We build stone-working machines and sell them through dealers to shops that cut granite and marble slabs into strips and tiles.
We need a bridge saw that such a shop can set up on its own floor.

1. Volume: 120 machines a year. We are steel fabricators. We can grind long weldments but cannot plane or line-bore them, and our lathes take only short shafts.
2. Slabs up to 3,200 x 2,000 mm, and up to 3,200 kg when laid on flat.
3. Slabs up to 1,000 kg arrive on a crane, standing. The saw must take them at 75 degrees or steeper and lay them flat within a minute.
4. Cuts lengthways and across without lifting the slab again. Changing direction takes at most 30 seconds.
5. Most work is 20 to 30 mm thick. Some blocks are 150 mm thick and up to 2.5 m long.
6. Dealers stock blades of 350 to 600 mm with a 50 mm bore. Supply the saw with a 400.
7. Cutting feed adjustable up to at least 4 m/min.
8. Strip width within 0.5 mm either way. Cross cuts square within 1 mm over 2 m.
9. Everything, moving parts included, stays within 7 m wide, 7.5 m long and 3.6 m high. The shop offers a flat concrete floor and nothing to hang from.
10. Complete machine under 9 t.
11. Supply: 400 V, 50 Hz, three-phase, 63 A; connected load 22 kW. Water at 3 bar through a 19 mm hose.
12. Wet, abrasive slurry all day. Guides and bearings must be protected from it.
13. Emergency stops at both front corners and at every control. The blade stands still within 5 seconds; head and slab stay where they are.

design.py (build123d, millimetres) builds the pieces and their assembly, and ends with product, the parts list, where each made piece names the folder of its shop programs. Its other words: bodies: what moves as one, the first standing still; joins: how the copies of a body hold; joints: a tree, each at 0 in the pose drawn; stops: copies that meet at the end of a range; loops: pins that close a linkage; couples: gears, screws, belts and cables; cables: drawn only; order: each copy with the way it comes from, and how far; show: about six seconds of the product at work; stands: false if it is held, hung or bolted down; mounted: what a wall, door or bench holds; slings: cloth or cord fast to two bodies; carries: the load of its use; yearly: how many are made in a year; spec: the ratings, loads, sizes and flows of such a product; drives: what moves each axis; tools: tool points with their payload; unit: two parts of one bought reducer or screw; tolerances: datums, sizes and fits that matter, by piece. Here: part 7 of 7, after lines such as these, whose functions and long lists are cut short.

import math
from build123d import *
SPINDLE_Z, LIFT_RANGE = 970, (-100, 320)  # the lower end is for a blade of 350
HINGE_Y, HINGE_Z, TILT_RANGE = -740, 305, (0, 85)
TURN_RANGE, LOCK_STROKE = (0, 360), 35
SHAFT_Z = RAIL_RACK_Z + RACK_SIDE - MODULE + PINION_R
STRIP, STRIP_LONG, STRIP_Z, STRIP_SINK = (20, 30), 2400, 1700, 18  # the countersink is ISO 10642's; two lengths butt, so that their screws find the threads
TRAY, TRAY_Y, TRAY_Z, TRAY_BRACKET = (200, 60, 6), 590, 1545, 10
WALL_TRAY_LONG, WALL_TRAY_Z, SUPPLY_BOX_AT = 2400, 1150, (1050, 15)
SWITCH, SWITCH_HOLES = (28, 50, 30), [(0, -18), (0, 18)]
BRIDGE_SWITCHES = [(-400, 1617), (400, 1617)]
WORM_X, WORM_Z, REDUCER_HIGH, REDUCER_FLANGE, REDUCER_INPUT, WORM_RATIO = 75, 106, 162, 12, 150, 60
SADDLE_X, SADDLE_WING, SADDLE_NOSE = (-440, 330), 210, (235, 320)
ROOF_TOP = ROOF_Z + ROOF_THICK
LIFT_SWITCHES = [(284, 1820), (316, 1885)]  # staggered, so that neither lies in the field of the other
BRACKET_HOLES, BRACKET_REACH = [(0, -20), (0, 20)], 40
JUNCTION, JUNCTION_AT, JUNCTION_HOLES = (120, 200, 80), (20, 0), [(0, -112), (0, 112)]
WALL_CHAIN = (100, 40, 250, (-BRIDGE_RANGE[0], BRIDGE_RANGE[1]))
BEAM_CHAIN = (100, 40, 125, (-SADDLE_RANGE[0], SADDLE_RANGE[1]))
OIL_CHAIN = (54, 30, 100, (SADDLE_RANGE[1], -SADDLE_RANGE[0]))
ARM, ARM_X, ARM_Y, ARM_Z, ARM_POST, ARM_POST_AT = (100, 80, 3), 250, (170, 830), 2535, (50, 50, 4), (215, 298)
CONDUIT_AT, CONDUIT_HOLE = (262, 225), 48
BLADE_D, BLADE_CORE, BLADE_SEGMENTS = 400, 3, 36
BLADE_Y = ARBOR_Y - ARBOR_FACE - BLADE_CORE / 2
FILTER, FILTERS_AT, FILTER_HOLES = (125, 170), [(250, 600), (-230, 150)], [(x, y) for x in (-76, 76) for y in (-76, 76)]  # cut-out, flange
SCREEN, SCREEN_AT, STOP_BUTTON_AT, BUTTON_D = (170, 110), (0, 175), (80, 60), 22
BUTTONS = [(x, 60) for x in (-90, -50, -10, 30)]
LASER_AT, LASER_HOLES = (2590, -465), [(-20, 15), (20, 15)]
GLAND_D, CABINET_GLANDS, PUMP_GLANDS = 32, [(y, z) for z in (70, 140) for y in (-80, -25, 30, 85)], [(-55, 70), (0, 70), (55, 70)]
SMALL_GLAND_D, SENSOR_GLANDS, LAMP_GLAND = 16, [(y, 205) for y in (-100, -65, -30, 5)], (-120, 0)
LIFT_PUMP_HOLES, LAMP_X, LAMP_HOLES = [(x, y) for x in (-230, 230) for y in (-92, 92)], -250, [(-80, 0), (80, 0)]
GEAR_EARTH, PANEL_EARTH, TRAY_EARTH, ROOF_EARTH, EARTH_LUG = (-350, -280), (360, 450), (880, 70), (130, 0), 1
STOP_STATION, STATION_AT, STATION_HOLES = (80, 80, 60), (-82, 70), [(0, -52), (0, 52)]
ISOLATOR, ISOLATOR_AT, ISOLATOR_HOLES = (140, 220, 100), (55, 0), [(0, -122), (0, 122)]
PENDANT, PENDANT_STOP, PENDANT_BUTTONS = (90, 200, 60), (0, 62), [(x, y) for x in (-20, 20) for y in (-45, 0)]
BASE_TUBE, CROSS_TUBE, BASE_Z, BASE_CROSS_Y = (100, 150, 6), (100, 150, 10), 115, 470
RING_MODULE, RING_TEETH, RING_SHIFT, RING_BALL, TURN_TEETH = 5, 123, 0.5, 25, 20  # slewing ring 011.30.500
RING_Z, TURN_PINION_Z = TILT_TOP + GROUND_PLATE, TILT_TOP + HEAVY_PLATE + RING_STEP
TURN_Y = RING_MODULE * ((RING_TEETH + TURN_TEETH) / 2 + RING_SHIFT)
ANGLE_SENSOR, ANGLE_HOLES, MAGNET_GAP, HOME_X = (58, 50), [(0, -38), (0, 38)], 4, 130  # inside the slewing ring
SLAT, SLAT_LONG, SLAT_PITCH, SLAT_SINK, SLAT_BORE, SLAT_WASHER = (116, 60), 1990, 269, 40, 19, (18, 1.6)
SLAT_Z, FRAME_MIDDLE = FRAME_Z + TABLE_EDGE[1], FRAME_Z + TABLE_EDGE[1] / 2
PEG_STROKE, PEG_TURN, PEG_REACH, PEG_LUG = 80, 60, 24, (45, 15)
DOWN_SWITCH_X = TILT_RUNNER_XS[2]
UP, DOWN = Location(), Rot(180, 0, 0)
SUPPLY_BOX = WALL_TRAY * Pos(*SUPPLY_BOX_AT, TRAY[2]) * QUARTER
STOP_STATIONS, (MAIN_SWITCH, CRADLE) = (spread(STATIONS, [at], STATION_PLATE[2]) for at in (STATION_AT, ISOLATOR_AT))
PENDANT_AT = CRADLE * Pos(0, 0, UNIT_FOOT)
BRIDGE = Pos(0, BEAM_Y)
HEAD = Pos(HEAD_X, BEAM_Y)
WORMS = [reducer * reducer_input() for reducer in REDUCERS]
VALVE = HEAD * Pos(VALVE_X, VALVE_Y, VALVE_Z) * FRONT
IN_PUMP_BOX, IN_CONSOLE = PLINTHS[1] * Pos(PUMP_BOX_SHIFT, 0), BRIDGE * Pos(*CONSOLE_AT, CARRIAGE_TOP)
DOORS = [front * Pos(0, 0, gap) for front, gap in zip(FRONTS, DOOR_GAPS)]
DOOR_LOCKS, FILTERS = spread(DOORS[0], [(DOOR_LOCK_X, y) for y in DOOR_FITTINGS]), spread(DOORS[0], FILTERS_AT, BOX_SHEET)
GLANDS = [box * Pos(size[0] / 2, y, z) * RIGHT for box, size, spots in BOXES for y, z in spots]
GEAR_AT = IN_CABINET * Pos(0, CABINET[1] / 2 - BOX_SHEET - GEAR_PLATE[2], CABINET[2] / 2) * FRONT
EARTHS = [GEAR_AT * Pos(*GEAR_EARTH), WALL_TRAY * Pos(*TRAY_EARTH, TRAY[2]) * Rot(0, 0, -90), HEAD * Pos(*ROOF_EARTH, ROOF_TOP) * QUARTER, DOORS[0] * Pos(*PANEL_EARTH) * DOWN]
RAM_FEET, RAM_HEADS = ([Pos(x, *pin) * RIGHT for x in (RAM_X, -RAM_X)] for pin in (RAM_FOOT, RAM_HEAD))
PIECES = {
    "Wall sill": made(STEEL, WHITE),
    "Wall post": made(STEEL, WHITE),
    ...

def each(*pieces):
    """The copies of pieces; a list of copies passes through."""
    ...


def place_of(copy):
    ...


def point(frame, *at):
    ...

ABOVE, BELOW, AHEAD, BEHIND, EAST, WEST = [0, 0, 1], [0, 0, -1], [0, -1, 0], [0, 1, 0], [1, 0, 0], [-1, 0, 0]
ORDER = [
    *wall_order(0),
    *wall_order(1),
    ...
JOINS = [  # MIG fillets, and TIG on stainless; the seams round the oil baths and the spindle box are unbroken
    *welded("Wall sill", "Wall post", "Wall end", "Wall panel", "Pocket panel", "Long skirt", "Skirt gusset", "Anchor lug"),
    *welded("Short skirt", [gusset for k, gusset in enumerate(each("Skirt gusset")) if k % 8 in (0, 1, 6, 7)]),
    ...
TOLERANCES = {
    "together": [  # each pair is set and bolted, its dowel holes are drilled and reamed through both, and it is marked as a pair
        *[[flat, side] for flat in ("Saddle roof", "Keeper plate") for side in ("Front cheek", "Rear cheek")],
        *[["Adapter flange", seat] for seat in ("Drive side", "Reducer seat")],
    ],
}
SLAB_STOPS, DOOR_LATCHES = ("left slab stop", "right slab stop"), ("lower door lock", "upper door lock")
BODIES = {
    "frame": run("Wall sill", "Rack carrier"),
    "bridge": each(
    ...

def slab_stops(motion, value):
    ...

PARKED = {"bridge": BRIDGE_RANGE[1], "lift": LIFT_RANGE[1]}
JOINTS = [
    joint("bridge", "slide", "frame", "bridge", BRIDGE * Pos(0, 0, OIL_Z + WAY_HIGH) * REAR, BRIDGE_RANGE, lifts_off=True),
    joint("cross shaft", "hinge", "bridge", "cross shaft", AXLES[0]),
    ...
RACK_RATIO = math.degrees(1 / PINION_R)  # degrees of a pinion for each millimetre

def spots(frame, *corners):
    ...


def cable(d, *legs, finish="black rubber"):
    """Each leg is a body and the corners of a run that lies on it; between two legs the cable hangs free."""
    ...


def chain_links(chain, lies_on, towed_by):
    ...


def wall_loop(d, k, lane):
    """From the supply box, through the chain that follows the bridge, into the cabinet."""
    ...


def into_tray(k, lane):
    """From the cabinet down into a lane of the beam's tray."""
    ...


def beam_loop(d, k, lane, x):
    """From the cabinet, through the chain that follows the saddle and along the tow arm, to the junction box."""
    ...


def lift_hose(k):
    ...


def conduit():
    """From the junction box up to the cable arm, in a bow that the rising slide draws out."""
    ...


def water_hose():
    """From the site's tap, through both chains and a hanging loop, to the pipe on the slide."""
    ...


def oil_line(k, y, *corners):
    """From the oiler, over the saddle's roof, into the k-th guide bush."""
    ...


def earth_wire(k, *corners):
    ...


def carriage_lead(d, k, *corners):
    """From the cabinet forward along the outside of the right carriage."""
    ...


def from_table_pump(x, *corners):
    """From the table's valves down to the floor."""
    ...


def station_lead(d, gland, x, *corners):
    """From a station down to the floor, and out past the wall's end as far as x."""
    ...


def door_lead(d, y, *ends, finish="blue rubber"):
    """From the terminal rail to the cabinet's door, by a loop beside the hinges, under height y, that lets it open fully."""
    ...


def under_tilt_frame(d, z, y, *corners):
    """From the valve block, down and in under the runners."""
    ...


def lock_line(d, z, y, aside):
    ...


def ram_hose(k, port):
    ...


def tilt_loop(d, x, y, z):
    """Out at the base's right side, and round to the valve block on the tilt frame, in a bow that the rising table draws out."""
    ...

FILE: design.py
def sensor_lead(y, *corners):
    """From the junction box's left side to a sensor on the saddle."""
    return cable(5, ("saddle", spots(HEAD, (-40, y, ROOF_TOP + 20), (corners[0][0], y, ROOF_TOP + 20), *corners)))


def switch_lead(x, *corners):
    """From the junction box's front, over the saddle's right corner, to a switch."""
    return cable(5, ("saddle", spots(HEAD, (x, -100, ROOF_TOP + 20), (x, x - 210, ROOF_TOP + 20), (corners[0][0], x - 210, ROOF_TOP + 20), *corners)))


def gear_wire(d, *corners):
    return cable(d, ("bridge", spots(GEAR_AT, *corners)), finish="blue rubber" if d < 7 else "black rubber")


def gear_link(d, deep, lane, *ends):
    """Between two units of the cabinet, by the lane that runs between their rows."""
    (x0, y0), (x1, y1) = ends
    return gear_wire(d, (x0, y0, deep), (x0, lane, deep), (x1, lane, deep), (x1, y1, deep))


# The cables' ways
CABLE_BEND, FLOOR_Z, LANE_Z = 3.2, 13, 14  # diameters of radius; a cable's middle above the floor, and in a tray
WALL_LANE_Z, BEAM_LANE_Z = WALL_TRAY_Z + TRAY[2] + LANE_Z, TRAY_Z + TRAY[2] + LANE_Z
TILT_BOW = 240  # the table's loops swing so far to the rear, which is their slack for the tilt
DOOR_LOOP_X, DOOR_LOOP = 385, [(65, 150), (65, 100), (135, 100), (135, 45), (100, 45)]  # each corner's drop, and its depth in the cabinet
SUPPLY_FRONT, SUPPLY_REAR = (SUPPLY_BOX.position.Y + s * JUNCTION[1] / 2 for s in (-1, 1))

# Supply rails
#   400 V 3~ 63 A  site -> main switch -> supply box -> wall chain (4G16) -> main breaker -> two main contactors in series
#   400 V 3~ 10 A  main contactors -> branch breaker 1 -> both inverters
#   earth          a core of each power cable, and bonds to wall, gear plate, cabinet door and saddle
#   24 V 10 A      main breaker -> branch breaker 2 -> power supply -> safety relay, controller, console, fan
#   24 V 6 A safe  safety relay -> relay board, and the coil that holds the accumulator's dump valve shut
# Loads                       driver or input                             cable
#   spindle motor 15 kW 30 A  soft starter 32 A; one output, one analogue beam chain 4G10, junction box, conduit
#   feed motor 2.7 A, brake   inverter 2, 4.1 A; two outputs and RS-485   beam chain 4G1.5 + 2, junction box
#   bridge motor 2.7 A, brake inverter 1, 4.1 A; two outputs and RS-485   beam tray 4G1.5 + 2
#   lift pump 1.9 A           pump starter 1; one output                  beam tray 4G1.5 + 5, with lift valves and lamp
#   table pump 7.9 A          pump starter 2; one output                  wall chain 4G2.5 + 28, with table valves and sensors
#   eight valve coils 1.1 A   relay board, 2 A fuses; eight outputs       in the two pump cables
#     (four at most at once)
#   turn's flow valve         analogue output                             in the table pump's cable
#   encoder, lift scale       controller's two counters                   own lead; beam chain 18 x 0.5
#   six limit switches        controller's inputs                         own leads; beam chain 18 x 0.5
#   table down, locked, home  controller's inputs                         in the table pump's cable
#   table's angle sensor      RS-485                                      in the table pump's cable
#   laser, lamp               two outputs (19 of 24 are taken)            own lead; in the lift pump's cable
#   pendant, hold-to-run      four inputs: tilt and turn, each way        left station's lead, supply box, wall chain
#   four stops, in series     safety relay, two channels                  console cable; stations' leads, supply box, wall chain
# A stop cuts the valves' rail and the inverters' torque at once and dumps the accumulator. The soft starter brakes
# at 35 N m, which stops a blade of 600 within 3 s, and both contactors drop after 4 s.
# The table creeps the last 2 degrees to a socket at 0.5 degrees a second, and counts as locked only within 0.2 of it.
# Its pump stays off while the blade cuts. At every start the control asks for the blade's size, and limits the lift by its scale.
# The bridge comes to every cut from the front, with the saddle at the driven end.
# The table tilts only when locked, at an angle of 0 and over the home switch, with the bridge parked.
CABLES = [
    # Supply, and the table's power pack
    station_lead(24, MAIN_SWITCH * Pos(-35, -ISOLATOR[1] / 2, 75), 3400),
    station_lead(24, MAIN_SWITCH * Pos(35, -ISOLATOR[1] / 2, 45), 3020, (3020, 1350, FLOOR_Z), (2860, 1350, WALL_LANE_Z), (2860, SUPPLY_REAR, WALL_LANE_Z)),
    wall_loop(24, 0, 28),
    wall_loop(20, 1, 0),
    cable(20, ("frame", spots(UP, (2910, SUPPLY_REAR, WALL_LANE_Z), (2910, 1420, WALL_LANE_Z), (2980, 1420, FLOOR_Z), (2980, 2900, FLOOR_Z), (100, 2900, FLOOR_Z), (100, 2500, 335), (100, 2300, 335)))),
    # The stations' stops, and the pendant's coiled cord
    station_lead(8, STOP_STATIONS[0] * Pos(28, -STOP_STATION[1] / 2, 20), 2990, (2990, 1385, FLOOR_Z), (2835, 1385, WALL_LANE_Z), (2835, SUPPLY_REAR, WALL_LANE_Z)),
    station_lead(10, STOP_STATIONS[1] * Pos(-28, -STOP_STATION[1] / 2, 20), -2990, (-2990, 2940, FLOOR_Z), (3010, 2940, FLOOR_Z), (3010, 1460, FLOOR_Z), (2935, 1460, WALL_LANE_Z), (2935, SUPPLY_REAR, WALL_LANE_Z)),
    cable(16, ("frame", spots(STOP_STATIONS[1], (20, -STOP_STATION[1] / 2, 34), (20, -800, 34)) + spots(PENDANT_AT, (0, STATION_AT[1] - 800, 30), (0, -PENDANT[1] / 2, 30)))),
    # To the head: spindle, feed motor, signals, lift oil
    beam_loop(20, 2, 0, 308),
    beam_loop(14, 4, -20, 288),
    beam_loop(12, 3, -35, 274),
    lift_hose(0),
    lift_hose(1),
    conduit(),
    cable(20, ("slide", spots(HEAD, (*CONDUIT_AT, ARM_Z - 20), (*CONDUIT_AT, ARM_Z + 35), (170, CONDUIT_AT[1], ARM_Z + 57), (82, 215, 2740)))),
    cable(14, ("saddle", spots(HEAD, (-40, 60, 1990), (-290, 60, 1990)) + spots(WORMS[1], (130, 105, -95), (45, 105, -95)))),
    sensor_lead(-85, (-222, -240, ROOF_TOP + 20), (-222, -281, ROOF_TOP + 15)),
    sensor_lead(-70, (-215, -187, ROOF_TOP + 20), *[(SADDLE_X[0] - BRACKET_REACH, -187, z) for z in (ROOF_TOP + 20, STRIP_Z + SWITCH[0] / 2)]),
    switch_lead(60, *[(SADDLE_X[1] + BRACKET_REACH, -187, z) for z in (ROOF_TOP + 20, STRIP_Z + SWITCH[0] / 2)]),
    *[switch_lead(40 + 10 * k, (x, -222, ROOF_TOP + 20), (x, -222, z + SWITCH[1] / 2)) for k, (x, z) in enumerate(LIFT_SWITCHES)],
    # Cooling water, and oil for the posts
    water_hose(),
    oil_line(0, -250),
    oil_line(1, -226, (-270, -226), (-215, -172), (-165, -172)),
    oil_line(2, -242, (-260, -242), (-220, -200.5), (92, -200.5), (92, -250)),
    oil_line(3, -234, (-265, -234), (-212, -182), (-155, -182), (-155, 140), (165, 140)),
    # Earth: gear plate and bridge, wall, saddle, cabinet door
    earth_wire(0, *spots(GEAR_AT, (-300, -230, 12))),
    earth_wire(1, *spots(UP, (2840, SUPPLY_FRONT, WALL_LANE_Z))),
    earth_wire(2, *spots(HEAD, (JUNCTION_AT[0] + JUNCTION[0] / 2, ROOF_EARTH[1], ROOF_TOP + 8))),
    door_lead(4, PANEL_EARTH[1] - 60, *spots(EARTHS[3], (0, 40, 3), (0, 20, 3)), finish="green rubber"),
    # Across the bridge: its motor, the lift pump and the lamp
    cable(14, ("bridge", into_tray(5, 574) + spots(BRIDGE, (-2150, 574, BEAM_LANE_Z), (-2350, 574, 1720), (-2978, 574, 1720)) + spots(WORMS[0], (0, 112, -330), (0, 112, -139)))),
    cable(14, ("bridge", into_tray(6, 558) + spots(BRIDGE, (-2100, 558, BEAM_LANE_Z), (-2300, 558, 1680), (-2400, 1220, 1680), (-2400, 1220, 1995)) + spots(GLANDS[len(CABINET_GLANDS) + 2], (0, 0, 160), (0, 0, -135)))),
    cable(7, ("bridge", spots(IN_PUMP_BOX, (*LAMP_GLAND, 288), (*LAMP_GLAND, 450), (LAMP_X + 44, 0, 450)))),
    # On the right carriage: console, encoder, limit switches and laser
    carriage_lead(12, 7, (3040, -250, 1810), (3040, -390, 1885), (2900, -390, 1885), (2890, -417, 1885)),
    carriage_lead(7, 8, (2775, 0, SHAFT_Z + 40)),
    *[carriage_lead(5, 9 + k, (2775, y, z + SWITCH[0] / 2)) for k, (y, z) in enumerate(BRIDGE_SWITCHES)],
    carriage_lead(5, 11, (2775, -220, 1835), (LASER_AT[0], -220, 1835), (LASER_AT[0], LASER_AT[1] - 20, 1845)),
    cable(6, ("bridge", spots(DOORS[2], (*STOP_BUTTON_AT, -43), (*STOP_BUTTON_AT, -90), (*SCREEN_AT, -90), (*SCREEN_AT, -33)))),
    *[cable(4, ("bridge", spots(DOORS[2], (x, y, -43), (x, y, -70), (0.8 * x, 140, -70), (0.8 * x, 140, -33)))) for x, y in BUTTONS],
    # In the cabinet, 400 V: breaker, both contactors, soft starter, inverters, pump starters, power supply
    gear_wire(14, (-280, -220, 45), (-280, -220, 170), (-335, 180, 170), (-335, 180, 56)),
    gear_link(14, 30, 355, (-345, 295), (-252, 292)),
    gear_link(14, 70, 115, (-270, 168), (-175, 168)),
    gear_link(14, 30, 355, (-172, 292), (-70, 305)),
    gear_wire(14, (-83, 115, 20), (-83, -195, 20)),
    gear_link(8, 45, 345, (-160, 292), (285, 265)),
    *[gear_link(8, deep, 108, (285, 175), (x, 140)) for deep, x in ((30, 90), (42, 210))],
    *[gear_wire(8, (x, 140, 90), (x, -220, 90), (x, -220, 45)) for x in (70, 190)],
    *[gear_wire(8, (start, 282, 80), (start, 282, 140), (x, 52, 140), (x, 52, 70)) for start, x in ((-199, -330), (-181, -270))],
    *[gear_link(8, 20, -130, (x, -65), (x + 55, -195)) for x in (-335, -275)],
    gear_link(7, 15, 362, (-360, 295), (350, 265)),
    gear_link(7, 48, 92, (350, 175), (-185, 62)),
    # 24 V: to safety relay, controller and fan
    *[gear_link(5, deep, -110, (-185, -62), end) for deep, end in ((50, (-125, -50)), (35, (-30, -45)))],
    door_lead(5, FILTERS_AT[0][1] - 120, *spots(FILTERS[0], (50, -90, -20), (50, 0.5 - FILTER[0] / 2, -20))),
    # From the safety relay: relay board, both contactors' coils, both inverters' torque-off inputs, soft starter, controller
    gear_link(5, 16, -120, (-116, -50), (164, -30)),
    *[gear_link(4, 60, lane, (x, 50), end) for x, lane, end in ((-136, 80, (-235, 168)), (-122, 100, (-150, 168)))],
    *[gear_link(4, 72, lane, (x, 50), end) for x, lane, end in ((-116, 98, (-50, 115)), (-108, 90, (35, 140)), (-100, 82, (155, 140)))],
    gear_link(4, 40, 70, (-100, 50), (-62, 45)),
    # From the controller: soft starter, both inverters, both pump starters' coils, relay board
    *[gear_link(4, 52, lane, (x, 45), end) for x, lane, end in ((-50, 76, (-20, 115)), (10, 70, (50, 140)), (100, 70, (170, 140)))],
    *[gear_link(4, 52, lane, (x, -45), (coil, -65)) for x, lane, coil in ((-62, -88, -255), (-54, -96, -315))],
    gear_link(6, 16, 85, (80, 45), (280, 38)),
    # To the terminal rail: stops, sensors and valves
    *[gear_wire(6, (x, y, 16), (x, -195, 16)) for x, y in ((-105, -50), (20, -45), (60, -45), (252, -30))],
    # The table: rams, valve block, turn motor, lock and switches
    *[ram_hose(k, port) for k in (0, 1) for port in (0, 1)],
    tilt_loop(22, 350, -400, 205),
    tilt_loop(22, 380, -360, 24),
    tilt_loop(8, 402, -335, 24),
    *[cable(14, ("tilt frame", spots(UP, (835, -328, z), (835, y - 120, z), (835, y, 215), (110, y, 215), (x, y, 320), (x, TURN_Y - 62, 320)))) for x, y, z in ((-18, 130, 285), (18, 155, 325))],
    lock_line(10, 280, -470, -25),
    lock_line(5, 325, -485, 0),
    lock_line(10, 345, -500, 25),
    under_tilt_frame(5, 300, 85, (20, 85, RING_Z + 20), (20, 21, RING_Z + 20)),
    under_tilt_frame(5, 310, 100, (40, 100, RING_Z + 15), (HOME_X, 100, RING_Z + 15), (HOME_X, SWITCH[1] / 2, RING_Z + 15)),
    cable(5, ("frame", from_table_pump(490, (DOWN_SWITCH_X, 575, FLOOR_Z), (DOWN_SWITCH_X, 575, 205), (DOWN_SWITCH_X, BASE_CROSS_Y + SWITCH[1] / 2, 205)))),
    # The drag chains
    *chain_links(WALL_CHAIN, "frame", "bridge"),
    *chain_links(BEAM_CHAIN, "bridge", "saddle"),
    *chain_links(OIL_CHAIN, "bridge", "saddle"),
]

product = {
    "name": "Bridge saw for stone, four-post head, 3200 x 2000 tilting and turning table",
    "yearly": 120,
    "pieces": {name: entry if "bought" in entry else {"folder": name.lower().replace(" ", "_"), **entry} for name, entry in PIECES.items()},
    "bodies": BODIES,
    "joins": JOINS,
    "joints": JOINTS,
    "tolerances": TOLERANCES,
    "stops": [
        {"joint": "table tilt", "at": 0, "between": ["Tilt rear-1", "Rest pad-1"]},
        *[{"joint": f"{name}.slide", "at": 0, "between": [f"Slab stop pin-{k + 1}", f"Slab stop lug-{2 * k + 1}"]} for k, name in enumerate(SLAB_STOPS)],
    ],
    "loops": [{"between": [f"{side} rod", "tilt frame"], "at": point(head), "axis": EAST} for side, head in zip(("right", "left"), RAM_HEADS)],
    "couples": [
        {"follows": "cross shaft", "drive": "bridge", "ratio": -RACK_RATIO, "between": ["Pinion-1", "Rack-1"]},
        {"follows": "bridge rotor", "drive": "cross shaft", "ratio": WORM_RATIO, "between": ["Reducer worm-1", "Reducer wheel-1"], "unit": True},
        {"follows": "feed shaft", "drive": "saddle", "ratio": RACK_RATIO, "between": ["Pinion-3", "Rack-3"]},
        {"follows": "feed rotor", "drive": "feed shaft", "ratio": WORM_RATIO, "between": ["Reducer worm-2", "Reducer wheel-2"], "unit": True},
        {"follows": "spindle rotor", "drive": "spindle", "between": ["Motor pulley-1", "Spindle pulley-1"], "belt": "Belt-1"},
        {"follows": "turn shaft", "drive": "table turn", "ratio": -RING_TEETH / TURN_TEETH, "between": ["Turn pinion-1", "Slewing gear-1"]},
    ],
    "slings": [  # each is listed with what draws it, though its outer frame stays on the beam or on the rail
        *[[copy, "saddle", "bridge"] for copy in each("Right bellows", "Left bellows")],
        *[[copy, "bridge", "frame"] for copy in each("Front rail bellows", "Rear rail bellows")],
    ],
    "drives": [
        # 7.4 N m x 60 x 0.6 = 266 N m; the reducer's 180 N m on a radius of 36 give 5 kN
        # the lined vees, at a friction of 0.08 in oil, ask 3.5 kN of the bridge and 1.2 kN of the saddle
        {"joint": "bridge", "by": ["Travel motor-1", "Travel rotor-1"], "rated": 5000, "peak": 7400, "speed": 75, "brake": True},
        {"joint": "saddle", "by": ["Travel motor-2", "Travel rotor-2"], "rated": 5000, "peak": 7400, "speed": 88, "brake": True},
        # the brake of each hydraulic drive is a valve that shuts its oil in
        # bore 63 at 48 and 60 bar
        {"joint": "lift", "by": ["Lift barrel-1", "Lift rod-1"], "rated": 15000, "peak": 18700, "speed": 25, "brake": True},
        # 15 kW at 1460 rpm
        {"joint": "spindle", "by": ["Spindle motor-1", "Spindle rotor-1"], "rated": 98, "peak": 215, "speed": 8760},
        # two bores of 80 at 120 and 160 bar, on a least lever of 153; one ram is named for both
        {"joint": "table tilt", "by": ["Tilt barrel-1", "Tilt rod-1"], "rated": 18000, "peak": 24000, "speed": 2, "brake": True},
        # 200 cm3 at 120 and 160 bar x 0.8 x 6.15
        {"joint": "table turn", "by": ["Turn motor-1", "Turn motor shaft-1"], "rated": 1800, "peak": 2500, "speed": 9, "brake": True},
        {"joint": "table lock", "by": ["Lock cylinder-1", "Lock piston-1"], "rated": 5000, "peak": 8000, "speed": 30},
    ],
    "tools": [
        {"on": "Blade-1", "at": point(HEAD, 0, BLADE_Y, SPINDLE_Z - BLADE_D / 2), "payload_kg": 10},  # a blade of 600
        {"on": "Slat-10", "at": [0, 0, SLAT_Z + SLAT[1]], "payload_kg": 1000},  # a slab that is tilted; heavier ones are laid on flat
    ],
    "cables": CABLES,
    "order": ORDER,
    "show": [
        {"move": {"lift": -55, "spindle": 720}, "seconds": 0.6},
        {"move": {"saddle": 3000, "spindle": 3600}, "seconds": 1.8, "steady": True},
        {"move": {"lift": LIFT_RANGE[1], "spindle": 3960}, "seconds": 0.5},
        {"move": {"saddle": 0, **PARKED, "table lock": -LOCK_STROKE}, "seconds": 1.1},
        {"move": {"table turn": 90}, "seconds": 0.8},
        {"move": {"table turn": 0}, "seconds": 0.6},
        {"move": {"table lock": 0, **slab_stops("slide", PEG_STROKE)}, "seconds": 0.3},
        {"move": slab_stops("turn", -PEG_TURN), "seconds": 0.2},
        {"move": {"table tilt": TILT_RANGE[1]}, "seconds": 1.2},
        {"move": {"table tilt": 0}, "seconds": 0.9},
        {"move": slab_stops("turn", 0), "seconds": 0.2},
        {"move": slab_stops("slide", 0), "seconds": 0.2},
    ],
    "carries": [{"on": each("Slat", "Stop slat"), "newtons": 31400}],  # 3200 kg of granite, lying flat
    "stands": False,
    "mounted": each("Anchor lug", "Foot plate", "Table pump"),
    "spec": {
        "grams": 7400000,  # 5600 kg for the machine, and an estimated 1800 for the two wall shells
        "volts": 400,
        "watts": 22000,
        "flows": [{"of": "water", "bar": 3, "in": point(VALVE, 0, 0, -20), "out": point(place_of("Nozzle tip-1"), 0, 0, 40), "open": {"water valve": 0}, "shut": {"water valve": 90}, "bore": 5}],
    },
}
